Landscapers and small earthmoving firms want to sift topsoil on site instead of carting it away and buying it back. We need a vibrating screening bucket for skid steer loaders: it scoops soil, lets the fines fall and keeps stones and roots.

1. Volume: 400 a year. Factory cost: 4,500 euros at most.
2. Fits the ISO 24410 hitch: 1,143 mm between side guides, 45-degree top edge, two 31.75 mm drop pins.
3. Runs on the loader's auxiliary oil, 38 to 76 L/min at up to 21 MPa. Couplers are ISO 16028: 1/2 inch pressure and return, 3/8 inch drain.
4. Screens through 20 mm square openings, with at least 0.75 m² of screen clear below. The screen is changed on site with spanners.
5. Holds 0.55 m³ heaped, at 1,500 kg/m³. A heaped scoop must sift without the driver shaking the arms.
6. Digs at least 1,700 mm wide, to cover the wheels. Overall width is 2,150 mm at most, for the trailer.
7. The cutting edge is at most 1,350 mm ahead of the hitch face. Height is 1,000 mm at most over everything, for the driver's view.
8. Empty mass: 570 kg at most.
9. Withstands 20 kN of push and 12 kN of downward prying, each spread across the cutting edge, and work across 15-degree slopes.
10. No more than 2 kN of shaking force reaches the loader in steady running.
11. Runs 250 hours a year for five years on its first bearings.
12. Lives outdoors in wet, stony soil. Water must drain out, and stones must not jam it.
13. We are a medium-sized attachment maker with welding, machining, cutting, forming, painting and assembly. Regular suppliers offer castings, forgings, heat treatment, plating, galvanizing, plastics, rubber and hydraulics.

The designer's answer:

## What the soil and the loader ask

The section behind a heap line of 1:2 is about 0.37 m². Over 1.71 m of inside width it holds 0.63 m³, or 950 kg. I design for 9.5 kN of soil, or 968 kg.

Prying sets the frame: 12 kN at the tip, 1,184 mm ahead of the frame's rear face, is 14.2 kN m at the hitch. Sifting needs about 1 g at the screen, or the soil rides along instead of being tossed.

## Keep the digging force out of the rubber

A rigid tube frame carries the hitch, ramp and cutting edge. A lighter inner bucket of about 260 kg rests in it on four rubber isolators, and only that part shakes.

| Choice | Alternative | Why it loses |
|---|---|---|
| Inner bucket on rubber | Whole bucket on rubber at the hitch | A 20 kN push moves four 290 N/mm mounts 17 mm. About 500 kg shakes, so a 600 kg charge gets 9,100 / (1,100 x 9.81) = 0.84 g |
| Vibrator on the deck | Vibrator behind the back wall | Its 230 mm base puts the edge about 1,420 mm ahead of the hitch; the limit is 1,350 |
| Shaft lying across | Shaft upright | Deck, 305 mm housing and 178 mm motor stack to about 1,085 mm; the limit is 1,000 |
| 0.207 kg m at 2,000 rpm | 0.52 kg m at 1,270 rpm, the speed of a 30 mL/rev motor on 38 L/min | The same force, but the orbit grows to 2.7 mm and 3.1 kN reaches the loader; the limit is 2 |
| 19 mL/rev motor | 30 mL/rev motor | On 38 L/min it turns the weight at 1,270 rpm. The force falls to 3.6 kN, which tosses only about 110 kg |
| Flow valve, locked at 38 L/min to the motor | Motor straight on the supply | 76 L/min gives 4,000 rpm and 36 kN; bearing life falls to about 12 h |
| Floor beam 127 x 76 mm | 76 mm square tube | With soil on it, it resonates at about 33 Hz, the running speed |

## Shaking hard enough, and only the bucket

The weight is a half disc of 95 mm radius, 50.8 mm thick. Less its hub's far side and its holes, it gives 0.207 kg m. At 2,000 rpm that is 0.207 x 209.4² = 9.1 kN, and the empty bucket orbits 0.207 / 260 = 0.8 mm.

Four mounts make 1,160 N/mm, so the bucket's own frequency is √(1,160,000 / 260) / 2π = 10.6 Hz, a third of running speed. Steel stands 15.8 mm apart at the sides, which leaves room for the larger swing at start and stop. Two rear buffers take the bucket when soil pushes it back. Two front buffers, 3 mm clear of the floor, take it when it is tipped.

Each 6207 bearing carries half the force: (25.7 / 4.55)³ = 180 million turns, or 1,500 h. The weight runs on its own two bearings, because a gear motor's bushes are not made for 9 kN. The motor drives through a greased spline with 0.15 mm of play, so it does not become a third bearing. The weight clears its base by 10 mm and the low walls by 11 mm.

## A floor that lets soil through but does not ring

Nine bars run front to back under the cloth. They are crowned by 6 mm, and 14 bolts and a clamp frame spring the cloth down over them, so it needs no tensioning hooks. The bars end on the floor beam and deepen over their last 150 mm to its underside, so they bear on both its flanges and not on its 4.76 mm web alone.

The clear area is 557 mm between beam and rear bearer times 1,588 mm between clamps, less seven bars: 0.85 m².

A closed box under the deck, with two ribs beside the vibrator's bolts, stiffens the vibrator's seat.

## A frame sized by prying

Each side frame takes 6 kN at the tip. If the rear corner post carried it alone, it would see 6,000 x 1,146 / 29,000 mm³ = 237 MPa. That is over the yield of S235, so the frame tubes are S355. The bottom rails see about 150 MPa and the lower rear beam about 160 MPa.

Walls stay at 4.76 mm in the rails, posts and inner sheet. Going to 6.35 mm there would add about 55 kg and use up nearly all the mass allowance.

## Materials and processes at 400 a year

The cost aim rules out wear steel throughout. Only the cutting edge and the two side cutters get it. The rest of what we make is plain steel from stock tube, plate and bar, with no casting patterns or forging dies to pay for.

| Pieces | Material | Process | What it asks of the shape |
|---|---|---|---|
| Rails, posts, beams | S355 tube | Saw, drill | Stock sections, plane cuts, vents in closed tubes |
| Hitch plates, guides, ledges, gussets, eyes | S355 plate | Laser | Flat outlines, rounded inside corners |
| Cutting edge, side cutters | Wear steel, 450 HB | Cut, bevel, preheat, weld | Straight bevels |
| Ramp, isolator brackets, guard | S235 | Laser, press brake | Holes clear of bends |
| Bucket walls, back and deck | S235, 4.76 mm | Laser, press brake | Reliefs at the corners |
| Floor bars, bearers | S355 | Laser; saw and drill | Crown and deep end cut in one outline |
| Vibrator housing | S355 | Weld, then machine | Stock on the base, end plates and bearing carriers |
| Eccentric weight | S235 | Flame cut, bore, broach | Machined bore and keyway |
| Shaft | C45 | Turn, mill, shape, grind | Shoulders clear of the outer rings |
| End cap | S235 | Turn, drill | Spigot and nose on one axis |

## Bought parts

These are the woven screen, four isolators, four identical buffers, the ramp's rubber strip, bearings, a 19 mL/rev gear motor, the flow valve with relief and run-down check, hoses, couplers and fasteners. Wedge-locking washers hold the vibrator's flange, deck and guard screws.

## Order of assembly

1. Weld and paint the frame; fit isolators, buffers and the ramp's rubber strip.
2. Weld and paint the inner bucket; bolt in the screen.
3. Lower the bucket in, then fit its four brackets from outside, with the bolts put through from inside.
4. Weld, machine and paint the vibrator housing. Fit weight, shaft, bearings and cap.
5. Bolt the vibrator to the deck; add motor and guard.
6. Mount the valve and run the hoses with slack between frame and bucket.

## Check against the brief

| Need | Verdict |
|---|---|
| 1 Volume, cost | Not costed. Stock sections, three wear-steel pieces and catalogue hydraulics serve it, but shop hours and suppliers' prices have to be added up against 4,500 euros before release |
| 2 Hitch | 1,143 mm between guides; pin slots 40 mm clear. To be tested against the standard and a loader |
| 3 Oil | To be tested: 38 L/min turns the motor at 38 / 0.019 = 2,000 rpm, and the valve sends any more back. The couplers are as asked; starting torque and oil heat are open |
| 4 Screen | Met: 20 mm openings, 0.85 m² clear against 0.75, 14 bolts |
| 5 Scoop | Volume met, 0.63 m³ against 0.55. Sifting missed, see below |
| 6 Width | Met: digs 1,900 mm, at least 1,700 asked; 1,913 mm overall, at most 2,150 |
| 7 Reach, height | Met: 1,192 mm against 1,350; about 895 mm over the hoses against 1,000 |
| 8 Mass | Met: 505 kg against 570 |
| 9 Loads | To be tested: 237 MPa at worst in the tubes against 355; top lip and welds not calculated yet. Across a 15-degree slope, (9,500 + 260 x 9.81) x sin 15° = 3.1 kN pushes the full bucket sideways; whether the 15.8 mm side gap stays open has to be worked out from the isolators' shear stiffness |
| 10 Shaking | To be tested: 1.0 kN through the isolators at 2,000 rpm; the rear buffers add to it |
| 11 Bearings | To be tested: each is rated for 1,500 h at 2,000 rpm against 1,250, but one in ten may fail sooner |
| 12 Outdoors | To be tested: a rubber strip covers the ramp slot, see below; vents and drain notches are in |
| 13 Shop | Met: ordinary cutting, forming, welding and machining |

Weak spots, and what must change:

- **Heaped scoop.** 968 kg gets 9,100 / (1,228 x 9.81) = 0.76 g, so the middle is not tossed until it has drained to about 670 kg. The weight must grow to 0.28 kg m, which gives 12.3 kN and 1.02 g, with bearings rated about 35 kN to keep their 1,500 h; the isolators then pass 1.4 kN. Ball bearings of that rating are 80 mm across, not 72, so the carriers and end plates have to be worked out anew around the motor's 82.55 mm spigot. Sifting of a heaped load, starting torque and oil heat have to be tested.
- **Floor bar welds.** The estimated stress range at their tops is 69 MPa with a 600 kg charge, which is about the handbook limit for ground toes at 150 million cycles. Hard-bouncing soil could exceed that. Strain gauges go on the first bucket. The heavier weight would raise the range to about 93 MPa, so the bars must be thicker, by an amount still to be worked out for a heaped load. The floor beam's resonance has to be worked out with it, as more soil brings it down towards the running speed.
- **Gaps when full.** Tipped 30 degrees with a heaped load, steel is estimated to come within 2 mm. That gap must be measured under load, and with it any squeeze on the ramp's rubber strip.
- **Ramp slot.** It is 16 mm wide and widens below, but bare it could still hold a stone that needs prising out. A 6 mm rubber strip is therefore screwed to the ramp's rear face, out of the digging path, with 50 mm standing free. Soil coming over the ramp folds it back: 50 - 16 = 34 mm, less about 4 mm for the bend, leaves 30 mm lying on the floor. Upright, it narrows the slot to 10 mm and gives it one soft side. It has to be tried in stony soil.

The model that follows doesn't have the heavier weight, its bearings or the thicker bars yet, and I won't release it until all of them are in.

design.py (build123d, millimetres) builds the pieces and their assembly, and ends with product, the parts list, where each made piece names the folder of its shop programs. Its other words: bodies: what moves as one, the first standing still; joins: how the copies of a body hold; joints: a tree, each at 0 in the pose drawn; springs: their two ends; cables: drawn only; order: each copy with the way it comes from, and how far; show: about six seconds of the product at work; bends: pressed aside as the other moves; part_of: the larger machine; digs: goes into the ground; in_place: wound, tied or threaded where it sits; carries: the load of its use; yearly: how many are made in a year; spec: the ratings, loads, sizes and flows of such a product. Part 1 of 2:

FILE: design.py
"""Vibrating screening bucket for a skid steer loader, 72 inch class. The loader is at -y, the mouth at +y."""
from functools import cache
from math import asin, atan, cos, degrees, radians, sin, sqrt, tan

from build123d import *
from build123d.topology import SkipClean


# Stock plate, and the inside radius that each is bent to
T3, T5, T6, T8, T10, T13, T16, T19, T51 = 3.04, 4.76, 6.35, 7.94, 9.53, 12.7, 15.88, 19.05, 50.8
BEND_R = {T3: 4, T5: 6, T6: 10, T8: 12}
CLEAR = {8: 9, 10: 11, 12: 13.5, 16: 17.5}  # clearance holes
SIDES = (-1, 1)  # the right side mirrors the left
DRAIN_R = 10  # notches that let water out of the deck and the vibrator

# Tube frame
SIDE, HEIGHT = 950, 600
TUBE, DEEP_TUBE, SLIM_TUBE, TUBE_R = 76.2, 101.6, 63.5, 8
TUBE_WALL, BEAM_WALL, VENT_D, VENT_AT = T5, T6, 6, 40
INNER, RAIL_X, RAIL_UNDER = SIDE - TUBE, SIDE - TUBE / 2, HEIGHT - TUBE
SIDE_POST_Y, BEAM_TOP = 400, 197
CUTTER_Y, RAKE, WEDGE = 688, 27, 44
HEEL_MITRE = degrees(atan(TUBE / DEEP_TUBE))
EYE_Y, EYE_BASE, EYE_DROP, EYE_R, EYE_HOLE = 220, 150, 32, 37, 40

# Cutting edge and ramp
RAMP_Y, RAMP_TOP, RAMP_SLOPE = 930, 106, 24
EDGE_WIDTH, EDGE_LAND, EDGE_BEVEL = 254, 2, 25
TIP_Y = RAMP_Y + EDGE_WIDTH
RAMP_RISE = RAMP_TOP - T10 - T6 - BEND_R[T6]
RAMP_RUN = (RAMP_RISE + BEND_R[T6] * cos(radians(RAMP_SLOPE))) / sin(radians(RAMP_SLOPE))

# Loader face, ISO 24410 / SAE J2513
GUIDE_X, MOUNT_X, MOUNT_TOP = 571.5, 228, 563
MOUNT_FOOT = BEAM_TOP - DEEP_TUBE + TUBE_R  # under the ledge
WINDOW_X, WINDOW_Z, WINDOW_R = (315, 490), (240, 525), 25
LIP_FLAT, LIP_ANGLE, LIP_LEG, LIP_R, LIP_GUSSET_X = 13, 45, 40, 18, (325, 490)  # the slope wedges the loader's top edge against the plates
LEDGE_Z, LEDGE_SLOPE, LEDGE_DEPTH = 146, 30, 74
LEDGE_ROOT = T8 + T13 * sin(radians(LEDGE_SLOPE))
LATCH_SLOTS, LATCH_DEPTH = ((248, 288), (345, 465)), 47  # 40 clear behind the plates, for pins of 31.75
OUTER_POST_X, INNER_POST_X = GUIDE_X + TUBE / 2, MOUNT_X + SLIM_TUBE / 2

# Inner bucket
WALL_X, WALL_TOP, DECK_FRONT = 858, 606, 345
BACK_Y, RAMP_GAP = 98, 28  # a full bucket stays 10 clear of the ramp when level, and of the top beam when rolled back 30 degrees
WALL_IN, DECK_Z = WALL_X - T5, WALL_TOP - T5
FLANGE_END, FLANGE_LEGS, RELIEF = 695, (147, 32), 6
FLARE_Y, FLARE_ANGLE, FLARE_LEG, FLARE_LENGTH, FLARE_R = 763, 25, 32, 560, 12
DECK_LIP_ANGLE, DECK_LIP, DECK_INSET = 70, 55, 7
UNDERPLATE_AT, TAB_LENGTH, TAB_HEIGHT, RIB_SNIPE, PAD_LENGTH = 42, 230, 11, 12, 215  # the box under the deck

# Screen and floor
OPENING, WIRE, CELLS = 20, 4, (69, 32)
PITCH = OPENING + WIRE
FLOOR_Z, ANGLE, GAUGE, FLAT, CLAMP_LENGTH = 100, 63.5, 30, 50.8, 1690
BAR_X = [200 * i for i in range(-4, 5)]  # the outer two lie under the clamp's sides
CLAMP_BOLT_X = [11 * PITCH * i for i in range(-3, 4)]
ROW_SPAN = (CELLS[1] - 1) * PITCH
FLOOR_SPAN, FLOOR_FOOT = ROW_SPAN - 2 * GAUGE, FLOOR_Z - ANGLE
FLOOR_BEAM_W, WALL_FOOT = 127, FLOOR_Z - TUBE  # the side walls close the floor beam's ends
HAUNCH, HAUNCH_R = 150, 100  # the bars deepen to the beam's underside, and bear on both its flanges, not on its thin web
FLOOR_Y = BACK_Y + T5 + ANGLE + FLOOR_SPAN / 2
FLOOR_FRONT = FLOOR_Y + FLOOR_SPAN / 2 + ANGLE  # the slot to the ramp is narrower than the screen's openings, and widens below
# The clamp strips spring the cloth over bars that are crowned by 6, and its own stiffness holds it down on them
CROWN_R, CROWN_SPAN = 10000, ROW_SPAN - FLAT
CROWN_DROP = sqrt(CROWN_R ** 2 - (CROWN_SPAN / 2) ** 2)
CLAMP_SIDE_R = CROWN_R + WIRE
CLAMP_SIDE_ARC = 2 * degrees(asin(CROWN_SPAN / 2 / (CLAMP_SIDE_R + T6)))

# Suspension
ISOLATOR_Y, ISOLATOR_D, ISOLATOR_H, ISOLATOR_CAP = (233, 652), 75, 55, 3
SEAT_D, STUD_HOLE = 76, 18
SEAT_Z = DEEP_TUBE + T16
SHELF_Z = SEAT_Z + ISOLATOR_H
BRACKET_WIDTH, BRACKET_TOP, BRACKET_REACH, BRACKET_R = 152, 298, 90, 10
BRACKET_BOLTS = [(y, z) for y in (-50, 50) for z in (233, 275)]
BUFFER_D, BUFFER_LENGTH, BUFFER_AT, GUSSET_LEG = 50, 70, 37, 120
BUFFER_SQUEEZE, FRONT_BUFFER_Z = 2, 45  # the front pair stands 3 off the floor's front bearer, and takes the load in dumping
GUSSET_X, GUSSET_Y = GUIDE_X + TUBE, BACK_Y - BUFFER_LENGTH + BUFFER_SQUEEZE
BUFFER_X = GUSSET_X + BUFFER_AT
STRIP_T, STRIP_FOOT, STRIP_H = 6, 20, 115  # rubber strip that soil folds back over the slot behind the ramp
STRIP_SCREW_X = [195 * i for i in range(-4, 5)]
SAG = 10  # a full load drops the middle of the screen by nearly this; the bucket pitches, and drops 14 at the ramp
SHAKE, STROKE = 6, 0.8  # swing of the empty bucket through resonance at 11 Hz, and at 2,000 rpm

# Vibrator; x is measured from its middle
AXIS_Y, AXIS_H, HOUSING_R, HOUSING_X = 235, 105, 112, 152.4
BASE_SIZE, BASE_BOLT_X, BASE_BOLT_Y = (420, 230), 183, 85
BASE_BOLTS = [(i * BASE_BOLT_X, j * BASE_BOLT_Y) for i in SIDES for j in SIDES]
FACED, FACED_FROM = 1, 18  # after welding, the base is faced below and the end plates outside, from above their welds
BASE_T, PLATE_T = T16 - FACED, T19 - FACED
BASE_TOP = DECK_Z + BASE_T
AXIS_Z, PLATE_IN = BASE_TOP + AXIS_H, HOUSING_X - PLATE_T
LOW_WALL_H, LOW_WALL_Y = 60, 96
GUARD_BENDS, GUARD_X, GUARD_LIFT, GUARD_SCREW_H = 9, 156, 2, 25
GUARD_TAP, GUARD_DRILL, GUARD_SLOT = 14, 18, 13
PILOT_D, PILOT_H, FLANGE_PCD, MOTOR_BOLTS = 82.55, 6.4, 106.4, 2  # SAE A two-bolt motor flange
BEARING_BORE, INNER_RING_D, BEARING_D, BEARING_W, BEARING_X = 35, 47, 72, 17, 115  # 6207
CARRIER_D, CARRIER_LENGTH, ABUTMENT_D = 88, 28, 63
PLATE_HOLE, PILOT_DEPTH, REGISTER_D, REGISTER_H = 78.5, 10, 78.1, 6  # the carrier's register centres it for welding
SEAT_DEPTH = PLATE_IN + REGISTER_H - BEARING_X
CAP_D, CAP_T, CAP_SPIGOT, CAP_RECESS, CAP_BOLTS = 132, 10, 8, 12, 4
SPIGOT_D, NOSE_D, CAP_NOSE = PILOT_D - 0.05, BEARING_D - 1, HOUSING_X - BEARING_X - BEARING_W - 0.5
SHAFT_END, SHAFT_D, HUB_BORE, FLOAT = 139, 45, 42, 1
HUB_SEAT = HUB_BORE - 0.05
# The load turns with the shaft, so the outer rings are pressed in (P6) and the inner rings slide on (g6)
BEARING_SEAT, JOURNAL_D = BEARING_D - 0.04, BEARING_BORE - 0.017
CLIP = {BEARING_BORE: (33, 1.6, 1.5, 41), HUB_BORE: (39.5, 1.85, 1.75, 48.5)}  # DIN 471: groove, its width, thickness, outside
CLIP_X = (BEARING_X + BEARING_W + FLOAT, BEARING_X + BEARING_W)  # floating at the motor, fixed at the cap
# SAE J744 spline 19-4, 11 teeth of 16/32 pitch. The greased socket's play is more than motor and shaft can run out of line (0.11)
SPLINE_TEETH, SPLINE_D, SPLINE_ROOT, TOOTH_TIP, TOOTH_FOOT, SPLINE_PLAY, MOTOR_STUB = 11, 19.05, 15.2, 1.7, 3.3, 0.15, 38
SOCKET_D, SOCKET_DEPTH, SOCKET_FLOOR, RUN_OUT_D, RUN_OUT_W = 16, 26, 33, 21, 4
KEY_W, KEY_H, KEY_LENGTH, KEYSEAT, SET_SCREW = 12, 8, 45, 5, 16  # DIN 6885
KEY_FOOT = HUB_BORE / 2 - KEYSEAT
KEYWAY_TOP, SET_SCREW_TOP = KEY_FOOT + KEY_H + 0.3, KEY_FOOT + KEY_H + SET_SCREW
WEIGHT_R, HUB_R = 95, 40  # 0.21 kg m, 9 kN at 2,000 rpm: 3.5 g empty, and 1 g with a sieving charge of 600 kg
CHAMFER = 1

# Hydraulics; ports and nuts are M22 x 1.5, and their O-rings and cones are left undrawn
MOTOR_LENGTH, MOTOR_FLANGE, MOTOR_BODY, MOTOR_DROP, MOTOR_PORT = 178, 16, (90, 104), 16, 108
MOTOR_EARS, MOTOR_PEAK, MOTOR_SKIRT, MOTOR_COVERS, SPANNER_R = (68, 14), 62, (52, 58), (58, 28), 14
TIE_BOLTS = [(x, y - MOTOR_DROP) for x in (-31, 31) for y in (-34, 34)]
DRAIN_DROP, PORT_FACE, ELBOW_DIP = 40, 48, 35
VALVE_X, VALVE_Y, VALVE_Z, VALVE_SIZE = -944 + T6, 202, 702, (50, 130, 110)
VALVE_BOLTS, VALVE_PLUG, RETURN_DROP = ((-52, -13), (52, -13)), (35, 30), 38
VALVE_BRACKET, VALVE_BRACKET_R, PLUG_WINDOW, BRACE = (136, 163), (16, 5), 40, (56, 42)
PORT_D, PORT_DEPTH, BORE, HEX, NUT_H = 22, 12, 12, 27, 20
ELBOW_R, ELBOW_H, FERRULE_D, FERRULE, NECK = 22, 46, 30, 50, 26
TEE_BRANCH, TEE_ARM, TEE_RUN, TEE_SWING = 46, 18, 60, 10
HOSE_D = 34
TIE_D, TIE_T, TIE_W = FERRULE_D, 2, 7.6
COUPLER_HEX, COUPLER_LENGTH, PLUG_D, DRAIN_PLUG_D, SLEEVE_D = 32, 120, 24.5, 19.7, 38  # ISO 16028, 1/2 and 3/8 inch
HANG_X, HANG_Y, STOWED = (-324, -564, -660), 450, ((-40, 680), (40, 745), (360, 810))  # 2 m of each loader hose lies in the bucket

BASE = (Align.CENTER, Align.CENTER, Align.MIN)
HANG = (Align.CENTER, Align.CENTER, Align.MAX)


def tube(width, depth, wall, length, start=(0, 0), end=(0, 0)):
    """Box tube along Z; each end is sawn at (mitre, bevel)."""
    with BuildPart() as part:
        with BuildSketch(Plane.XY.offset(-depth)):
            RectangleRounded(width, depth, TUBE_R)
            offset(amount=-wall, mode=Mode.SUBTRACT)
        extrude(amount=length + 2 * depth)
        for z, (mitre, bevel), keep in ((0, start, Keep.TOP), (length, end, Keep.BOTTOM)):
            split(bisect_by=Plane((0, 0, z), z_dir=(-tan(radians(mitre)), -tan(radians(bevel)), 1)), keep=keep)
    return part.part


def vent(size, facing):
    return Plane((0, facing * size[1] / 2, VENT_AT), z_dir=(0, facing, 0))


def vented_tube(size, facing):
    """A tube that welding closes at both ends: posts are vented forward (1), beams downward (-1)."""
    with BuildPart() as part:
        add(tube(*size))
        with Locations(vent(size, facing)):
            Hole(VENT_D / 2, 2 * BEAM_WALL)
    return part.part


def folded(t, legs, angles, radius=None):
    """Section of a folded strip that starts at the origin along X; a positive angle folds up."""
    with BuildSketch() as section:
        with BuildLine():
            ends = []
            for y in (0, t):
                leg = Line((0, y), (legs[0], y)) if legs[0] else None
                for angle, length in zip(angles, legs[1:]):
                    start, heading = (leg @ 1, leg % 1) if leg else ((0, y), (1, 0))
                    bend = JernArc(start, heading, (radius or BEND_R[t]) + (t - y if angle > 0 else y), angle)
                    leg = Line(bend @ 1, bend @ 1 + (bend % 1) * length)
                ends.append(leg @ 1)
            Line((0, 0), (0, t))
            Line(*ends)
        make_face()
    return section.sketch


def corners(sketch, *points):
    """The sketch's vertices that lie nearest to these points."""
    return [sketch.vertices().sort_by_distance((*point, 0))[0] for point in points]


# Frame: tubes as (width, depth, wall, length, start cut, end cut)
TOP_RAIL_LENGTH = CUTTER_Y + TUBE / 2 * (tan(radians(RAKE)) + tan(radians(WEDGE)) - 1)
TOP_RAIL = {side: (TUBE, TUBE, TUBE_WALL, TOP_RAIL_LENGTH, (0, -45), (side * WEDGE, -RAKE)) for side in SIDES}
BOTTOM_RAIL = (TUBE, DEEP_TUBE, TUBE_WALL, RAMP_Y - TUBE / 2, (0, HEEL_MITRE))
CORNER_POST = (TUBE, TUBE, TUBE_WALL, HEIGHT - (TUBE + DEEP_TUBE) / 2, (0, 90 - HEEL_MITRE), (0, -45))
SIDE_POST = (TUBE, TUBE, TUBE_WALL, RAIL_UNDER - DEEP_TUBE)
OUTER_POST, INNER_POST = [(size, size, TUBE_WALL, RAIL_UNDER - BEAM_TOP) for size in (TUBE, SLIM_TUBE)]
TOP_BEAM, LOWER_BEAM = [(TUBE, depth, BEAM_WALL, 2 * INNER) for depth in (TUBE, DEEP_TUBE)]
STUD_HOLES = [(0, DEEP_TUBE / 2, y - TUBE / 2) for y in ISOLATOR_Y]


def make_left_top_rail():
    return tube(*TOP_RAIL[-1])


def make_right_top_rail():
    return tube(*TOP_RAIL[1])


def make_bottom_rail():
    with BuildPart() as part:
        add(tube(*BOTTOM_RAIL))
        with Locations(*[Plane(at, z_dir=(0, 1, 0)) for at in STUD_HOLES]):
            Hole(STUD_HOLE / 2, 2 * TUBE_WALL)
    return part.part


def make_corner_post():
    return tube(*CORNER_POST)


def make_side_post():
    return vented_tube(SIDE_POST, 1)


def make_outer_post():
    return vented_tube(OUTER_POST, 1)


def make_inner_post():
    return vented_tube(INNER_POST, 1)


def make_top_beam():
    return vented_tube(TOP_BEAM, -1)


def make_lower_beam():
    return vented_tube(LOWER_BEAM, -1)


def make_cutting_edge():
    """The tip lies on the X axis."""
    with BuildPart() as part:
        Box(2 * SIDE, EDGE_WIDTH, T10, align=(Align.CENTER, Align.MAX, Align.MIN))
        split(bisect_by=Plane((0, 0, EDGE_LAND), z_dir=(0, tan(radians(EDGE_BEVEL)), 1)), keep=Keep.BOTTOM)
    return part.part


RAMP = (T6, (RAMP_RISE, RAMP_RUN), (90 + RAMP_SLOPE,))
RAMP_FACE = Plane((0, RAMP_Y + T6 + BEND_R[T6], T10 + RAMP_RISE), z_dir=(0, tan(radians(RAMP_SLOPE)), 1)).offset(T6 + BEND_R[T6])
RAMP_TAPS = [Plane((FRONT_BUFFER_Z - T10, s * BUFFER_X, 0), z_dir=(0, 0, -1)) for s in SIDES]
STRIP_TAPS = [Plane((FRONT_BUFFER_Z - T10, x, 0), z_dir=(0, 0, -1)) for x in STRIP_SCREW_X]


def make_ramp():
    with BuildPart() as part:
        with BuildSketch(Plane.XZ):
            add(folded(*RAMP))
        extrude(amount=SIDE, both=True)
        with Locations(*RAMP_TAPS):
            Hole(10 / 2, 2 * T6)  # M10 for the front buffers
        with Locations(*STRIP_TAPS):
            Hole(8 / 2, 2 * T6)  # M8 for the rubber strip
    return part.part


def make_ramp_end():
    """The rounded toe leaves the hollow a vent."""
    peak = RAMP_RISE + BEND_R[T6] * tan(radians(45 + RAMP_SLOPE / 2))
    toe = peak / tan(radians(RAMP_SLOPE))
    with BuildPart() as part:
        with BuildSketch() as sketch:
            Polygon((0, 0), (toe, 0), (0, peak), align=None)
            fillet(corners(sketch, (0, peak)), BEND_R[T6])
            fillet(corners(sketch, (toe, 0)), T6 / 2)
        extrude(amount=T6)
    return part.part


CUTTER = Plane((SIDE, CUTTER_Y, HEIGHT), (0, tan(radians(RAKE)), -1), (tan(radians(WEDGE)), 1, tan(radians(RAKE))))


def cutter_corners():
    """Top outer, top inner, foot inner and foot outer corner of the side cutter's front face."""
    tops = [p + CUTTER.z_dir * T8 for p in (CUTTER.origin, Vector(INNER, CUTTER_Y + TUBE * tan(radians(WEDGE)), HEIGHT))]
    feet = [Axis(top, CUTTER.x_dir).intersect(RAMP_FACE) for top in tops]
    return [tuple(CUTTER.to_local_coords(p))[:2] for p in tops + feet[::-1]]


def make_right_cutter():
    """Closes the top rail's end; its foot is bevelled to stand on the ramp."""
    with BuildPart() as part:
        with BuildSketch():
            Polygon(*cutter_corners(), align=None)
        extrude(amount=T8, dir=(0, 0, 1))
        split(bisect_by=Plane(CUTTER.location.inverse() * RAMP_FACE.location))
    return part.part


def make_left_cutter():
    return mirror(make_right_cutter(), Plane.XY.offset(T8 / 2))


def make_lifting_eye():
    """It lies behind the centre of mass: a sling's third leg goes round the cutting edge."""
    with BuildPart() as part:
        with BuildSketch():
            with BuildLine():
                nose = CenterArc((0, -EYE_DROP), EYE_R, 220, 100)
                Polyline(nose @ 1, (EYE_BASE / 2, 0), (-EYE_BASE / 2, 0), nose @ 0)
            make_face()
            with Locations((0, -EYE_DROP)):
                Circle(EYE_HOLE / 2, mode=Mode.SUBTRACT)
        extrude(amount=T10)
    return part.part


def make_mount_plate():
    """The origin is its lower inner corner."""
    with BuildPart() as part:
        with BuildSketch():
            Rectangle(GUIDE_X - MOUNT_X, MOUNT_TOP - MOUNT_FOOT, align=Align.MIN)
            with Locations((WINDOW_X[0] - MOUNT_X, WINDOW_Z[0] - MOUNT_FOOT)):
                RectangleRounded(WINDOW_X[1] - WINDOW_X[0], WINDOW_Z[1] - WINDOW_Z[0], WINDOW_R, align=Align.MIN, mode=Mode.SUBTRACT)
        extrude(amount=T8)
    return part.part


LIP = (T8, (T8 + LIP_FLAT, LIP_LEG), (-LIP_ANGLE,))  # the flat runs on over the plates to the beam, to span the brake's die


def make_top_lip():
    with BuildPart() as part:
        with BuildSketch(Plane.XZ):
            add(folded(*LIP, LIP_R))
        extrude(amount=GUIDE_X + T10, both=True)
    return part.part


def lip_line(lift):
    """The lip's underside (lift 0) or top (lift T8), from the beam's face; x runs rearward."""
    with BuildLine() as line:
        flat = Line((0, 0), (T8 + LIP_FLAT, 0))
        bend = JernArc(flat @ 1, (1, 0), LIP_R + lift, -LIP_ANGLE)
        PolarLine(bend @ 1, LIP_LEG - T8, -LIP_ANGLE)
    return Wire(line.edges())


def make_lip_gusset():
    rise = HEIGHT - TUBE_R / 2 - MOUNT_TOP - T8
    with BuildPart() as part:
        with BuildSketch():
            with BuildLine():
                add(seat := lip_line(T8))
                Polyline(seat @ 1, ((seat @ 1).X, 0), (2 * T8, rise), (0, rise), (0, 0))
            make_face()
        extrude(amount=T10, dir=(0, 0, 1))
    return part.part


def make_side_guide():
    reach = LEDGE_ROOT + LEDGE_DEPTH * cos(radians(LEDGE_SLOPE))
    foot = BEAM_TOP - DEEP_TUBE - MOUNT_TOP
    with BuildPart() as part:
        with BuildSketch():
            with BuildLine():
                add(seat := lip_line(0))
                Polyline(seat @ 1, (reach, foot), (0, foot), (0, 0))
            make_face()
        extrude(amount=T10, dir=(0, 0, 1))
    return part.part


def make_latch_ledge():
    """The loader's pins drop through the wide slot."""
    with BuildPart() as part:
        with BuildSketch() as sketch:
            Rectangle(GUIDE_X - MOUNT_X, LEDGE_DEPTH, align=Align.MIN)
            for start, end in LATCH_SLOTS:
                with Locations(((start + end) / 2 - MOUNT_X, 0)):
                    RectangleRounded(end - start, 2 * LATCH_DEPTH, T10 / 2, mode=Mode.SUBTRACT)
            fillet(corners(sketch, (0, LEDGE_DEPTH)), T10 / 2)
        extrude(amount=T13)
    return part.part


def make_buffer_gusset():
    with BuildPart() as part:
        with BuildSketch():
            Polygon((0, 0), (GUSSET_LEG, 0), (GUSSET_LEG, T6), (T6, GUSSET_LEG), (0, GUSSET_LEG), align=None)
            with Locations((BUFFER_AT, BUFFER_AT)):
                Circle(CLEAR[10] / 2, mode=Mode.SUBTRACT)
        extrude(amount=T10)
    return part.part


def make_isolator_seat():
    with BuildPart() as part:
        Cylinder(SEAT_D / 2, T16, align=BASE)
        Hole(16 / 2)  # M16
    return part.part

def make_valve_bracket():
    """The origin faces the middle of the valve."""
    with BuildPart() as part:
        with BuildSketch() as sketch:
            with Locations((0, HEIGHT - VALVE_Z)):
                Rectangle(*VALVE_BRACKET, align=(Align.CENTER, Align.MIN))
            for side, radius in zip(SIDES, VALVE_BRACKET_R):
                fillet(corners(sketch, (side * VALVE_BRACKET[0] / 2, VALVE_BRACKET[1])), radius)
            with Locations(*VALVE_BOLTS):
                Circle(CLEAR[8] / 2, mode=Mode.SUBTRACT)
            with Locations(VALVE_PLUG):
                Circle(PLUG_WINDOW / 2, mode=Mode.SUBTRACT)
        extrude(amount=T6)
    return part.part


def make_valve_brace():
    with BuildPart() as part:
        with BuildSketch():
            Polygon((0, 0), (BRACE[0], 0), (BRACE[0], T6), (T6, BRACE[1]), (0, BRACE[1]), align=None)
        extrude(amount=T6)
    return part.part


# Inner bucket. A side wall is drawn from its top rear corner, x forward and y up.
SETBACK = BEND_R[T5] + T5
FLANGE_LENGTH = FLANGE_END - BACK_Y
FLARE = Location((FLARE_Y - BACK_Y, 0, 0), (0, 0, RAKE))
BACK = (T5, (DECK_Z - FLOOR_FOOT - SETBACK, DECK_FRONT - BACK_Y - SETBACK, DECK_LIP), (90, DECK_LIP_ANGLE))
BACK_FULL = BACK[1][0] - RELIEF

def wall_panel():
    foot, front, step = WALL_FOOT - WALL_TOP, FLOOR_FRONT - BACK_Y, RAMP_TOP + RAMP_GAP - WALL_TOP
    toe = (FLARE * Pos(Y=-FLARE_LENGTH)).position
    with BuildSketch() as sketch:
        Polygon((0, -SETBACK), (0, foot), (front, foot), (front, step), (RAMP_FACE.origin.Y - BACK_Y, step), (toe.X, toe.Y),
                (FLARE_Y - BACK_Y, 0), (FLANGE_LENGTH + RELIEF, 0), (FLANGE_LENGTH + RELIEF, -SETBACK), align=None)
        fillet(corners(sketch, (front, step)), RELIEF)
        with Locations((FLANGE_LENGTH + RELIEF / 2, -SETBACK)):
            SlotCenterToCenter(RELIEF, RELIEF, rotation=90, mode=Mode.SUBTRACT)
        with Locations(*[(y + dy - BACK_Y, z - WALL_TOP) for y in ISOLATOR_Y for dy, z in BRACKET_BOLTS]):
            Circle(CLEAR[12] / 2, mode=Mode.SUBTRACT)
    return sketch.sketch


def side_wall(side):
    """The top flange folds inward over the deck; the front edge flares outward past the side cutter."""
    with BuildPart() as flare:
        with BuildSketch(Plane.XZ):
            add(folded(T5, (0, FLARE_LEG), (-FLARE_ANGLE,)))
        extrude(amount=FLARE_LENGTH)
        fillet(flare.edges().filter_by(lambda e: abs(e.length - T5) < 0.01).group_by(Axis.X)[-1], FLARE_R)
    with BuildPart() as part:
        with BuildSketch(Plane((0, -SETBACK, 0), (0, 1, 0), (1, 0, 0))):
            add(folded(T5, (0, FLANGE_LEGS[0]), (90,)))
        extrude(amount=FLANGE_LENGTH)
        split(bisect_by=Plane((0, 0, SETBACK + FLANGE_LEGS[0]), z_dir=(FLANGE_LEGS[0] - FLANGE_LEGS[1], 0, FLANGE_LENGTH)), keep=Keep.BOTTOM)
        extrude(wall_panel(), T5, dir=(0, 0, 1))
        add(FLARE * flare.part)
        if side > 0:
            mirror(about=Plane.XY.offset(T5 / 2), mode=Mode.REPLACE)
    return part.part


def make_left_wall():
    return side_wall(-1)


def make_right_wall():
    return side_wall(1)


def make_back_and_deck():
    """The back wall lies on XY, with x upward. Between back and lip the deck is narrower, to clear the side walls' bends."""
    with BuildPart() as part:
        with BuildSketch(Plane.XZ):
            add(folded(*BACK))
        extrude(amount=WALL_IN - DECK_INSET, both=True)
        Box(BACK_FULL, 2 * WALL_IN, T5, align=(Align.MIN, Align.CENTER, Align.MIN))
        with Locations(Pos(BACK[1][0], 0, DECK_FRONT - BACK_Y) * Rot(Y=-DECK_LIP_ANGLE) * Pos(BEND_R[T5], 0, RELIEF)):
            Box(T5, 2 * WALL_IN, DECK_LIP - RELIEF, align=(Align.MIN, Align.CENTER, Align.MIN))
        with Locations(*[Plane((DECK_Z - FLOOR_FOOT, x, AXIS_Y + y - BACK_Y), z_dir=(1, 0, 0)) for x, y in BASE_BOLTS]):
            Hole(CLEAR[16] / 2, 2 * T5)
    return part.part


# The underplate closes the deck to a box, which lifts its resonance above the vibrator's speed.
# Its section is drawn from the corner inside back wall and deck, x forward and y up.
DECK_RUN, RIB_X = DECK_FRONT - BACK_Y - T5, BASE_BOLT_X - FLAT / 2 - T6
UNDERPLATE = Pos(DECK_RUN, -BEND_R[T5]) * Rot(Z=-DECK_LIP_ANGLE) * Pos(UNDERPLATE_AT, BEND_R[T5]) * Rot(Z=-90)
UNDERPLATE_WIDTH = UNDERPLATE.position.X / sin(radians(DECK_LIP_ANGLE))


def make_deck_underplate():
    """The edge on the deck's lip lies on the Y axis; the ribs' tabs are welded in the slots."""
    with BuildPart() as part:
        with BuildSketch():
            Rectangle(UNDERPLATE_WIDTH, 2 * WALL_IN, align=(Align.MIN, Align.CENTER))
            with Locations(*[(UNDERPLATE_WIDTH / 2, s * (RIB_X + T6 / 2)) for s in SIDES]):
                Rectangle(TAB_LENGTH + 4, T6 + 1, mode=Mode.SUBTRACT)
            with Locations((UNDERPLATE_WIDTH, 0)), GridLocations(0, 2 * WALL_IN / 3, 1, 3):
                Circle(DRAIN_R, mode=Mode.SUBTRACT)
        extrude(amount=T5)
    return part.part


def make_deck_rib():
    top = [(0, 0), (DECK_RUN + BEND_R[T5] * tan(radians(DECK_LIP_ANGLE / 2)), 0)]
    foot = [tuple((UNDERPLATE * Pos(X=x)).position)[:2] for x in (0, UNDERPLATE_WIDTH)]
    with BuildPart() as part:
        with BuildSketch() as sketch:
            Polygon(*foot[::-1], *top[::-1], align=None)
            chamfer(corners(sketch, *top), RIB_SNIPE)
            with Locations(UNDERPLATE * Pos(X=UNDERPLATE_WIDTH / 2)):
                Rectangle(TAB_LENGTH, 2 * TAB_HEIGHT)
        extrude(amount=T6)
    return part.part


def make_deck_pad():
    with BuildPart() as part:
        Box(FLAT, PAD_LENGTH, T16, align=BASE)
        with Locations(*[(0, s * BASE_BOLT_Y) for s in SIDES]):
            Hole(16 / 2)  # M16
    return part.part


FLOOR_BEAM = (FLOOR_BEAM_W, TUBE, TUBE_WALL, 2 * WALL_IN)


def make_floor_beam():
    return vented_tube(FLOOR_BEAM, -1)


def make_floor_bearer():
    """An angle bar along Z, with the heel on the axis."""
    with BuildPart() as part:
        with BuildSketch():
            Rectangle(ANGLE, T6, align=Align.MIN)
            Rectangle(T6, ANGLE, align=Align.MIN)
        extrude(amount=WALL_IN, both=True)
        with Locations(*[Plane((0, GAUGE, x), z_dir=(-1, 0, 0)) for x in CLAMP_BOLT_X]):
            Hole(CLEAR[10] / 2)
    return part.part


@cache
def make_support_bar():
    """The origin is the middle of the floor, with x forward and y up."""
    rear, front = -FLOOR_SPAN / 2, FLOOR_SPAN / 2 - FLOOR_BEAM_W
    with BuildPart() as part:
        with BuildSketch() as sketch:
            Polygon((rear, -FLAT), (front - HAUNCH, -FLAT), (front, -TUBE), (front, FLAT), (rear, FLAT), align=None)
            fillet(corners(sketch, (front - HAUNCH, -FLAT)), HAUNCH_R)
            with Locations((0, -CROWN_DROP)):
                Circle(CROWN_R, mode=Mode.INTERSECT)
        extrude(amount=T10)
    return part.part


def make_clamp_strip():
    with BuildPart() as part:
        Box(CLAMP_LENGTH, FLAT, T6)
        with Locations(*[(x, 0) for x in CLAMP_BOLT_X]):
            Hole(CLEAR[10] / 2)
    return part.part


def make_clamp_side():
    """A flat bar rolled to the crown; the origin is under its front end."""
    with BuildPart() as part:
        with BuildSketch(Plane.XZ):
            Rectangle(FLAT, T6, align=(Align.CENTER, Align.MIN))
        revolve(axis=Axis((0, 0, -CLAMP_SIDE_R), (1, 0, 0)), revolution_arc=CLAMP_SIDE_ARC)
    return part.part


def make_screen():  # woven wire, drawn as a plain grid as it lies clamped
    arch, edge = CROWN_SPAN / 2, (CELLS[1] * PITCH + WIRE) / 2
    with BuildPart() as lane:
        with BuildSketch(Plane.YZ):
            with BuildLine():
                for z in (0, WIRE):
                    RadiusArc((-arch, z), (arch, z), CROWN_R)
                for s in SIDES:
                    Polyline((s * arch, 0), (s * edge, 0), (s * edge, WIRE), (s * arch, WIRE))
            make_face()
        extrude(amount=PITCH / 2, both=True)
        with GridLocations(PITCH, PITCH, 1, CELLS[1]):
            Box(OPENING, OPENING, OPENING, align=BASE, mode=Mode.SUBTRACT)
    first, *others = [place * lane.solid() for place in GridLocations(PITCH, PITCH, CELLS[0], 1)]
    with SkipClean():
        return first.fuse(*others, glue=True)


BRACKET = (T8, (BRACKET_TOP - SHELF_Z - T8 - BEND_R[T8], BRACKET_REACH - T8 - BEND_R[T8]), (90,))


@cache
def make_isolator_bracket():
    """The leg on the wall lies on XY, with x downward from its top edge."""
    with BuildPart() as part:
        with BuildSketch(Plane.XZ):
            add(folded(*BRACKET))
        extrude(amount=BRACKET_WIDTH / 2, both=True)
        fillet(part.edges().filter_by(Axis.Z).group_by(Axis.X)[0] + part.edges().filter_by(Axis.X).group_by(Axis.Z)[-1], BRACKET_R)
        with Locations(*[(BRACKET_TOP - z, y) for y, z in BRACKET_BOLTS]):
            Hole(CLEAR[12] / 2)
        with Locations(Plane((BRACKET_TOP - SHELF_Z, 0, RAIL_X - WALL_X), z_dir=(1, 0, 0))):
            Hole(CLEAR[16] / 2, 2 * T8)
    return part.part


# Vibrator. Its round pieces lie along Z; in the end plates and the weight, y is up.
def make_vibrator_base():
    with BuildPart() as part:
        with BuildSketch():
            RectangleRounded(*BASE_SIZE, T16 / 2)
            with Locations(*BASE_BOLTS):
                Circle(CLEAR[16] / 2, mode=Mode.SUBTRACT)
        extrude(amount=BASE_T)
    return part.part


def end_plate_outline():
    with BuildSketch() as sketch:
        Circle(HOUSING_R)
        Rectangle(2 * HOUSING_R, 2 * HOUSING_R, align=(Align.CENTER, Align.MAX))
        split(bisect_by=Plane.XZ.offset(AXIS_H), keep=Keep.BOTTOM)
    return sketch.sketch


GUARD_TAPS = [Plane((s * HOUSING_R, GUARD_SCREW_H - AXIS_H, T19 / 2), z_dir=(s, 0, 0)) for s in SIDES]


def end_plate(bolts):
    with BuildPart() as part:
        extrude(end_plate_outline(), T19)
        with Locations((0, FACED_FROM - AXIS_H, PLATE_T)):
            Box(3 * HOUSING_R, 3 * HOUSING_R, FACED, align=(Align.CENTER, Align.MIN, Align.MIN), mode=Mode.SUBTRACT)
        with Locations((0, 0, PLATE_T)):
            CounterBoreHole(PLATE_HOLE / 2, PILOT_D / 2, PILOT_DEPTH)
        with PolarLocations(FLANGE_PCD / 2, bolts):
            Hole(10 / 2)  # M10
        with Locations(*GUARD_TAPS):
            Hole(8 / 2, GUARD_TAP)  # M8
            Hole(6.8 / 2, GUARD_DRILL)
    return part.part


def make_motor_plate():
    return end_plate(MOTOR_BOLTS)


def make_cap_plate():
    return end_plate(CAP_BOLTS)


def make_low_wall():
    with BuildPart() as part:
        with BuildSketch():
            Rectangle(2 * PLATE_IN, LOW_WALL_H, align=(Align.CENTER, Align.MIN))
            with GridLocations(PLATE_IN, 0, 2, 1):
                Circle(DRAIN_R, mode=Mode.SUBTRACT)
        extrude(amount=T10)
    return part.part


def make_bearing_carrier():
    """The shoulder on the end plate is at z = 0; it is welded in four runs between the flange holes."""
    with BuildPart() as part:
        Cylinder(CARRIER_D / 2, CARRIER_LENGTH, align=HANG)
        Cylinder(REGISTER_D / 2, REGISTER_H, align=BASE)
        with Locations((0, 0, REGISTER_H)):
            CounterBoreHole(ABUTMENT_D / 2, BEARING_SEAT / 2, SEAT_DEPTH)
        chamfer(part.faces().sort_by(Axis.Z)[-1].inner_wires()[0].edges(), CHAMFER)
    return part.part


def make_end_cap():
    """The nose stands just short of the fixed bearing's outer ring, and keeps it in its seat."""
    with BuildPart() as part:
        Cylinder(CAP_D / 2, CAP_T, align=HANG)
        chamfer(part.edges().sort_by(Axis.Z)[0], CHAMFER)
        Cylinder(SPIGOT_D / 2, CAP_SPIGOT, align=BASE)
        Cylinder(NOSE_D / 2, CAP_NOSE, align=BASE)
        with Locations((0, 0, CAP_NOSE)):
            Hole(ABUTMENT_D / 2, CAP_RECESS)
        with PolarLocations(FLANGE_PCD / 2, CAP_BOLTS):
            Hole(CLEAR[10] / 2)
    return part.part


def spline(play=0):
    """The corners of the motor's spline, or with play of its socket."""
    flank = [(SPLINE_ROOT / 2 + play, (TOOTH_FOOT + play) / 2), (SPLINE_D / 2 + play, (TOOTH_TIP + play) / 2)]
    tooth = [(x, -y) for x, y in flank] + flank[::-1]
    return [tuple(Vector(p).rotate(Axis.Z, 360 * n / SPLINE_TEETH))[:2] for n in range(SPLINE_TEETH) for p in tooth]


def make_shaft():
    """The motor's socket is at +z; the keyseat faces +x."""
    with BuildPart() as part:
        Cylinder(JOURNAL_D / 2, 2 * SHAFT_END)
        with Locations((0, 0, T51 / 2)):
            Cylinder(HUB_SEAT / 2, BEARING_X + T51 / 2, align=HANG)
            Cylinder(SHAFT_D / 2, BEARING_X - FLOAT - T51 / 2, align=BASE)
        with Locations((0, 0, SHAFT_END)):
            CounterSinkHole(SOCKET_D / 2, RUN_OUT_D / 2, SOCKET_FLOOR, 90)
        rims = part.edges().filter_by(GeomType.CIRCLE).filter_by(lambda edge: edge.radius > RUN_OUT_D / 2 + CHAMFER).group_by(Axis.Z)
        chamfer([rims[0][0], rims[1].sort_by(SortBy.RADIUS)[-1], rims[-1][0]], CHAMFER)
        for d, side, x in ((BEARING_BORE, 1, CLIP_X[0]), (BEARING_BORE, -1, CLIP_X[1]), (HUB_BORE, -1, T51 / 2)):
            with BuildSketch(Plane.XY.offset(side * x)):
                Circle(SHAFT_D / 2)
                Circle(CLIP[d][0] / 2, mode=Mode.SUBTRACT)
            extrude(amount=side * CLIP[d][1], mode=Mode.SUBTRACT)
        with BuildSketch(Plane.YZ.offset(KEY_FOOT)):
            SlotOverall(KEY_LENGTH, KEY_W, rotation=90)
        extrude(amount=KEY_H, mode=Mode.SUBTRACT)
        with BuildSketch(Plane.XY.offset(SHAFT_END)):
            Polygon(*spline(SPLINE_PLAY), align=None)
        extrude(amount=-SOCKET_DEPTH, mode=Mode.SUBTRACT)
        with Locations((0, 0, SHAFT_END - SOCKET_DEPTH)):
            Cylinder(RUN_OUT_D / 2, RUN_OUT_W, align=HANG, mode=Mode.SUBTRACT)
    return part.part


def weight_outline():
    with BuildSketch() as sketch:
        Circle(WEIGHT_R)
        split(bisect_by=Plane.YZ)
        Circle(HUB_R)
        fillet(sketch.vertices().filter_by_position(Axis.X, -1, 1), 10)
    return sketch.sketch


def make_weight():
    """The mass lies at +x with the key and its set screw, which draws the hub onto the side of the shaft that bears the pull."""
    with BuildPart() as part:
        extrude(weight_outline(), T51)
        Hole(HUB_BORE / 2)
        Box(KEYWAY_TOP, KEY_W, T51, align=(Align.MIN, Align.CENTER, Align.MIN), mode=Mode.SUBTRACT)
        with Locations(Plane((WEIGHT_R, 0, T51 / 2), z_dir=(1, 0, 0))):
            CounterBoreHole(10 / 2, CLEAR[10] / 2, WEIGHT_R - SET_SCREW_TOP, WEIGHT_R - KEY_FOOT)  # M10
    return part.part


FACET = 2 * (HOUSING_R - BEND_R[T3]) * tan(radians(90 / GUARD_BENDS))
GUARD_LEG = AXIS_H - GUARD_LIFT / 2 + FACET / 2
GUARD = (T3, (GUARD_LEG, *[FACET] * (GUARD_BENDS - 1), GUARD_LEG), [180 / GUARD_BENDS] * GUARD_BENDS)
GUARD_HOLES = [(GUARD_SCREW_H - GUARD_LIFT, s * (PLATE_IN + T19 / 2)) for s in SIDES]


def make_guard():
    with BuildPart() as part:
        with BuildSketch(Plane.XZ):
            add(folded(*GUARD))
        extrude(amount=GUARD_X, both=True)
        with BuildSketch():
            with Locations(*GUARD_HOLES):
                SlotOverall(GUARD_SLOT, CLEAR[8])
        extrude(amount=2 * (HOUSING_R + T3), mode=Mode.SUBTRACT)
    return part.part


# Bought parts
FASTENER = {8: (13, 5.3, 6.8, 9.2), 10: (16, 6.4, 8.4, 11.4), 12: (18, 7.5, 10.8, 14.4), 16: (24, 10, 14.8, 19.6)}  # flats, head, nut, lock nut
WASHER = {10: (10.5, 20, 2), 12: (13, 24, 2.5)}
LOCK_WASHER = {8: (8.7, 16.6, 2.5), 10: (10.7, 21, 2.5), 16: (17, 30.7, 3.4)}  # DIN 25201
LARGE_WASHER = (8.4, 24, 2)  # ISO 7093, M8


def hexagon(flats, height):
    with BuildPart() as part:
        with BuildSketch():
            RegularPolygon(flats / 2, 6, major_radius=False)
        extrude(amount=height)
    return part.part


def ring(bore, outside, height):
    with BuildPart() as part:
        Cylinder(outside / 2, height, align=BASE)
        Hole(bore / 2)
    return part.part


@cache
def make_bolt(d, length):
    with BuildPart() as part:
        add(hexagon(*FASTENER[d][:2]))
        Cylinder(d / 2, length, align=HANG)
    return part.part


@cache
def make_nut(d):
    flats, _, body, height = FASTENER[d]
    with BuildPart() as part:
        add(hexagon(flats, body))
        Cylinder(0.47 * flats, height, align=BASE)
        Hole(d / 2)
    return part.part


@cache
def make_washer(d):
    return ring(*WASHER[d])


@cache
def make_lock_washer(d):  # a wedge-locking pair drawn as one plain ring
    return ring(*LOCK_WASHER[d])


def make_set_screw():
    with BuildPart() as part:
        Cylinder(10 / 2, SET_SCREW, align=HANG)
        with Locations((0, 0, -5)):
            add(hexagon(5, 5), mode=Mode.SUBTRACT)
    return part.part


def make_key():
    with BuildPart() as part:
        with BuildSketch(Plane.YZ):
            SlotOverall(KEY_LENGTH, KEY_W, rotation=90)
        extrude(amount=KEY_H)
    return part.part


def make_bearing_inner_ring():
    return ring(BEARING_BORE, INNER_RING_D, BEARING_W)


def make_bearing_outer_ring():
    """With the balls and seals."""
    return ring(INNER_RING_D + 0.1, BEARING_D, BEARING_W)


def make_circlip(d):
    groove, _, t, outside = CLIP[d]
    with BuildPart() as part:
        add(ring(groove, outside, t))
        Box(outside, 4, t, align=(Align.MIN, Align.CENTER, Align.MIN), mode=Mode.SUBTRACT)
    return part.part


def make_isolator():  # the bonded steel foot and its M16 stud are drawn in one with the rubber
    with BuildPart() as part:
        Cylinder(ISOLATOR_D / 2, ISOLATOR_H - ISOLATOR_CAP, align=BASE)
        Cylinder(8, 25, align=HANG)
        with Locations((0, 0, ISOLATOR_H)):
            Hole(12, 22)
    return part.part


def make_isolator_top():
    """The bonded top plate with its M16 insert."""
    with BuildPart() as part:
        Cylinder(ISOLATOR_D / 2, ISOLATOR_CAP, align=HANG)
        Cylinder(12, 22, align=HANG)
        Hole(8, 21)
    return part.part


def make_ramp_strip():
    """The origin is the middle of the row of screws, with y up; it is notched to clear the front buffers."""
    with BuildPart() as part:
        with BuildSketch():
            with Locations((0, -STRIP_FOOT)):
                Rectangle(CLAMP_LENGTH, STRIP_H, align=(Align.CENTER, Align.MIN))
            with Locations(*[(s * BUFFER_X, 0) for s in SIDES]):
                Circle(BUFFER_D / 2 + 4, mode=Mode.SUBTRACT)
            with Locations(*[(x, 0) for x in STRIP_SCREW_X]):
                Circle(CLEAR[8] / 2, mode=Mode.SUBTRACT)
        extrude(amount=STRIP_T)
    return part.part


@cache
def make_strip_washer():
    return ring(*LARGE_WASHER)


def make_buffer():  # the bonded steel foot and its M10 stud are drawn in one with the rubber
    with BuildPart() as part:
        Cylinder(BUFFER_D / 2, BUFFER_LENGTH, align=BASE)
        fillet(part.edges().sort_by(Axis.Z)[-1], 4)
        Cylinder(5, 28, align=HANG)
    return part.part

MOTOR_PORTS = [Plane((s * PORT_FACE, -MOTOR_DROP, MOTOR_PORT), (0, 0, 1), (s, 0, 0)) for s in SIDES]
DRAIN_PORT = Plane((0, -DRAIN_DROP, MOTOR_LENGTH))


def make_motor():
    """The flange's face is at z = 0, and y is up. The body is drawn as long as a 30 mL/rev motor's, which leaves room to spare."""
    with BuildPart() as part:
        with BuildSketch() as flange:
            (x, y), (half, foot) = MOTOR_EARS, MOTOR_SKIRT
            Polygon((-half, -foot), (half, -foot), (x, -y), (x, y), (0, MOTOR_PEAK), (-x, y), (-x, -y), align=None)
            fillet(flange.vertices().sort_by(Axis.Y)[:-1], 10)
            fillet(corners(flange, (0, MOTOR_PEAK)), 46)
        extrude(amount=MOTOR_FLANGE)
        Cylinder(SPIGOT_D / 2, PILOT_H, align=HANG)
        front, rear = MOTOR_COVERS[0], MOTOR_LENGTH - MOTOR_COVERS[1]
        for start, end, inset in ((MOTOR_FLANGE, front, 0), (front, rear, 2), (rear, MOTOR_LENGTH, 0)):
            with BuildSketch(Plane((0, -MOTOR_DROP, start))):
                RectangleRounded(MOTOR_BODY[0] - 2 * inset, MOTOR_BODY[1] - 8 - 2 * inset, 13 - inset)
                SlotOverall(MOTOR_BODY[1] + 8 - 2 * inset, 62, rotation=90)
            extrude(amount=end - start)
        with Locations(*MOTOR_PORTS):
            Cylinder(20, 8, align=HANG)
        with Locations(*MOTOR_PORTS, DRAIN_PORT):
            Hole(PORT_D / 2, PORT_DEPTH + 2)
            Hole(BORE / 2, PORT_FACE)
        with Locations(*[(s * FLANGE_PCD / 2, 0, MOTOR_FLANGE) for s in SIDES]):
            Hole(CLEAR[10] / 2)
            Cylinder(SPANNER_R, front - MOTOR_FLANGE, align=BASE, mode=Mode.SUBTRACT)
        Hole(SPLINE_D / 2 + 0.05, 30.1)
        with Locations((0, 0, 25)):
            Cylinder(14.1, 10.2, mode=Mode.SUBTRACT)
    return part.part


def make_motor_shaft():
    with BuildPart() as part:
        with Locations((0, 0, 30)):
            Cylinder(SPLINE_D / 2, 30 + PILOT_H, align=HANG)
        with Locations((0, 0, 25)):
            Cylinder(14, 10)
        with BuildSketch():
            Polygon(*spline(), align=None)
        extrude(amount=-MOTOR_STUB)
    return part.part

def make_tie_bolt():  # comes with the motor; only its head is drawn
    with BuildPart() as part:
        Cylinder(9, 11, align=BASE)
        chamfer(part.edges().sort_by(Axis.Z)[-1], CHAMFER)
        with Locations((0, 0, 5)):
            add(hexagon(10, 6), mode=Mode.SUBTRACT)
    return part.part


VALVE_IN = Plane((VALVE_SIZE[0] / 2, 0, VALVE_SIZE[2] / 2), (0, -1, 0), (0, 0, 1))
VALVE_RETURN = Plane((VALVE_SIZE[0] / 2, -VALVE_SIZE[1] / 2, -RETURN_DROP), (0, 0, 1), (0, -1, 0))
VALVE_OUT = Plane((VALVE_SIZE[0], *VALVE_PLUG), (0, 0, 1), (1, 0, 0))


def make_valve():
    """The face on the bracket is at x = 0."""
    width, length, height = VALVE_SIZE
    spool = Plane((width / 2, -length / 2, 20), z_dir=(0, -1, 0))
    plug = Plane((0, *VALVE_PLUG), z_dir=(-1, 0, 0))
    with BuildPart() as part:
        Box(*VALVE_SIZE, align=(Align.MIN, Align.CENTER, Align.CENTER))
        fillet(part.edges().filter_by(Axis.X), 6)
        with Locations(spool):
            Cylinder(22, 9, align=BASE)
            Cylinder(17, 14, align=BASE)
        with Locations(plug):
            Cylinder(14, 4, align=BASE)
        with Locations(spool.offset(9), plug.offset(-1)):
            add(hexagon(8, 5), mode=Mode.SUBTRACT)
        with Locations(Plane((width, -15, 34), (0, -1, 0), (1, 0, 0))):  # setting lever
            Cylinder(12, 18, align=BASE)
            with Locations((0, 0, 13)):
                Cylinder(3, 48, rotation=(0, 90, 0), align=BASE)
        for port, reach in ((VALVE_IN, height / 2 + RETURN_DROP), (VALVE_RETURN, length / 2 + 6), (VALVE_OUT, width / 2 + 6)):
            with Locations(port):
                Hole(PORT_D / 2, PORT_DEPTH + 2)
                Hole(BORE / 2, reach)
        with Locations(Plane((width / 2, 0, VALVE_PLUG[1]), z_dir=(0, 1, 0))):
            Cylinder(BORE / 2 - 1, VALVE_PLUG[0], align=BASE, mode=Mode.SUBTRACT)
        with Locations(*[Plane((0, *at), z_dir=(1, 0, 0)) for at in VALVE_BOLTS]):
            Hole(CLEAR[8] / 2)
    return part.part


@cache
def make_adapter():
    with BuildPart() as part:
        add(hexagon(HEX, PORT_DEPTH - 2))
        with Locations((0, 0, -PORT_DEPTH)):
            Cylinder(PORT_D / 2, 3 * PORT_DEPTH, align=BASE)
        Hole(BORE / 2)
    return part.part


def make_tee():
    with BuildPart() as part:
        add(hexagon(HEX, PORT_DEPTH))
        with Locations((0, 0, PORT_DEPTH + 3)):
            add(hexagon(HEX, 16))
        with Locations((0, 0, -PORT_DEPTH)):
            Cylinder(PORT_D / 2, TEE_RUN + 2 * PORT_DEPTH, align=BASE)
        with Locations((0, 0, TEE_BRANCH)):
            Box(PORT_D + 2, PORT_D + 2, PORT_D + 2)
        with Locations(Plane((0, 0, TEE_BRANCH), z_dir=(1, 0, 0))):
            Cylinder(PORT_D / 2, TEE_ARM + PORT_DEPTH, align=BASE)
            Cylinder(BORE / 2 - 1, TEE_ARM + PORT_DEPTH, align=BASE, mode=Mode.SUBTRACT)
        Hole(BORE / 2)
    return part.part


def make_hose_end(mouth):
    """Swivel nut, stem and crimped ferrule; mouth is the plane where the hose leaves."""
    with BuildPart() as part:
        add(hexagon(HEX, NUT_H))
        with BuildLine() as stem:
            if mouth.origin.X:
                FilletPolyline((0, 0, 0), (0, 0, ELBOW_H), mouth.origin, radius=ELBOW_R)
            else:
                Line((0, 0, 0), mouth.origin)
        with BuildSketch():
            Circle(BORE / 2 + 2)
        sweep(path=stem.line)
        with BuildSketch(mouth):
            RegularPolygon(FERRULE_D / 2, 12)
        extrude(amount=-FERRULE)
        with BuildSketch():
            Circle(BORE / 2)
        sweep(path=stem.line, mode=Mode.SUBTRACT)
        Cylinder(PORT_D / 2, PORT_DEPTH, align=BASE, mode=Mode.SUBTRACT)
    return part.part


STRAIGHT, ELBOW = Plane.XY.offset(NECK + FERRULE), Plane((NECK + FERRULE, 0, ELBOW_H), z_dir=(1, 0, 0))


def make_coupler(nose_d, body):
    """Ferrule, hexagon body, and a plug's nose or a socket's sleeve; it is shut while uncoupled."""
    with BuildPart() as part:
        Cylinder(FERRULE_D / 2, FERRULE, align=BASE)
        with Locations((0, 0, FERRULE)):
            add(hexagon(COUPLER_HEX, body))
        with Locations((0, 0, FERRULE + body)):
            Cylinder(nose_d / 2, COUPLER_LENGTH - FERRULE - body, align=BASE)
        Cylinder(BORE / 2, COUPLER_LENGTH - 5, align=BASE, mode=Mode.SUBTRACT)
    return part.part


def make_sleeve_tie():  # drawn closed, with its tail cut off
    with BuildPart() as part:
        Cylinder(TIE_D / 2 + TIE_T, TIE_W)
        with Locations((TIE_D / 2, 0)):
            Box(8, 11, TIE_W + 4, align=(Align.MIN, Align.CENTER, Align.CENTER))
        Hole(TIE_D / 2)
    return part.part


def at(origin, x_dir=(1, 0, 0), z_dir=(0, 0, 1)):
    return Plane(origin, x_dir, z_dir).location


def paired(plane, t):
    """The left and right places of a flat piece whose right place is this plane."""
    left = lambda v: Vector(-v.X, v.Y, v.Z)
    return [at(left(plane.origin + plane.z_dir * t), left(plane.x_dir), -left(plane.z_dir)), plane.location]


def on_cloth(x, y, lift=0):
    """A place on the crowned part of the screen."""
    return Pos(x, FLOOR_Y, FLOOR_Z - CROWN_DROP) * Rot(X=degrees(asin((FLOOR_Y - y) / CLAMP_SIDE_R))) * Pos(Z=CLAMP_SIDE_R + lift)


def hose(start, route, end):
    """Points and headings of a hose, from the mouth of one ferrule, along a route, into another."""
    start, end = Plane(start), Plane(end)
    points = [start.origin, *map(Vector, route), end.origin]
    middle = [(p, (after - before).normalized()) for before, p, after in zip(points, points[1:], points[2:])]
    return [(start.origin, start.z_dir), *middle, (end.origin, -end.z_dir)]


def stowed(n):
    """The last points of a hose that hangs into the bucket and lies along the screen."""
    x, y = HANG_X[n], STOWED[n][1]
    return [(x, HANG_Y - 15, 480), (x, HANG_Y + 25, 260), (x + 50, y - 75, 155), (x + 180, y - 5, 140)]


X, Y, Z = Vector(1, 0, 0), Vector(0, 1, 0), Vector(0, 0, 1)
FLIP = Rot(X=180)
LEDGE = Plane((MOUNT_X, -LEDGE_ROOT, LEDGE_Z), X, (0, tan(radians(LEDGE_SLOPE)), -1))
DECK_BOX = Plane((0, BACK_Y + T5, DECK_Z - T5), Y, X)
ISOLATORS = [(s, y) for s in SIDES for y in ISOLATOR_Y]
WALL_BOLTS = [at((s * WALL_IN, y + dy, z), Y, s * X) for s, y in ISOLATORS for dy, z in BRACKET_BOLTS]
CLAMP_BOLTS = [Pos(x, FLOOR_Y + s * ROW_SPAN / 2, FLOOR_Z) for s in SIDES for x in CLAMP_BOLT_X]
DECK_BOLTS = [Pos(x, AXIS_Y + y, BASE_TOP) for x, y in BASE_BOLTS]
REAR_BUFFERS = [at((s * BUFFER_X, GUSSET_Y, BEAM_TOP + BUFFER_AT), X, Y) for s in SIDES]
FRONT_BUFFERS = [at((s * BUFFER_X, RAMP_Y, FRONT_BUFFER_Z), X, -Y) for s in SIDES]
STRIP_SCREWS = [at((x, RAMP_Y - STRIP_T, FRONT_BUFFER_Z), X, -Y) for x in STRIP_SCREW_X]
ENDS = [at((0, AXIS_Y, AXIS_Z), s * Y, s * X) for s in SIDES]  # z points out of the vibrator: motor end, cap end
ROTOR = at((0, AXIS_Y, AXIS_Z), -Z, -X)
MOTOR = ENDS[0] * Pos(Z=HOUSING_X)
MOTOR_SCREWS = [MOTOR * p * Pos(Z=MOTOR_FLANGE) for p in PolarLocations(FLANGE_PCD / 2, MOTOR_BOLTS)]
CAP_SCREWS = [ENDS[1] * p * Pos(Z=HOUSING_X + CAP_T) for p in PolarLocations(FLANGE_PCD / 2, CAP_BOLTS)]
GUARD_SCREWS = [at((x, AXIS_Y + s * (HOUSING_R + T3), BASE_TOP + GUARD_SCREW_H), X, s * Y) for s in SIDES for _, x in GUARD_HOLES]
VALVE = Pos(VALVE_X, VALVE_Y, VALVE_Z)
VALVE_SCREWS = [VALVE * at((0, *p), Y, X) for p in VALVE_BOLTS]
TEE = VALVE * VALVE_RETURN.location
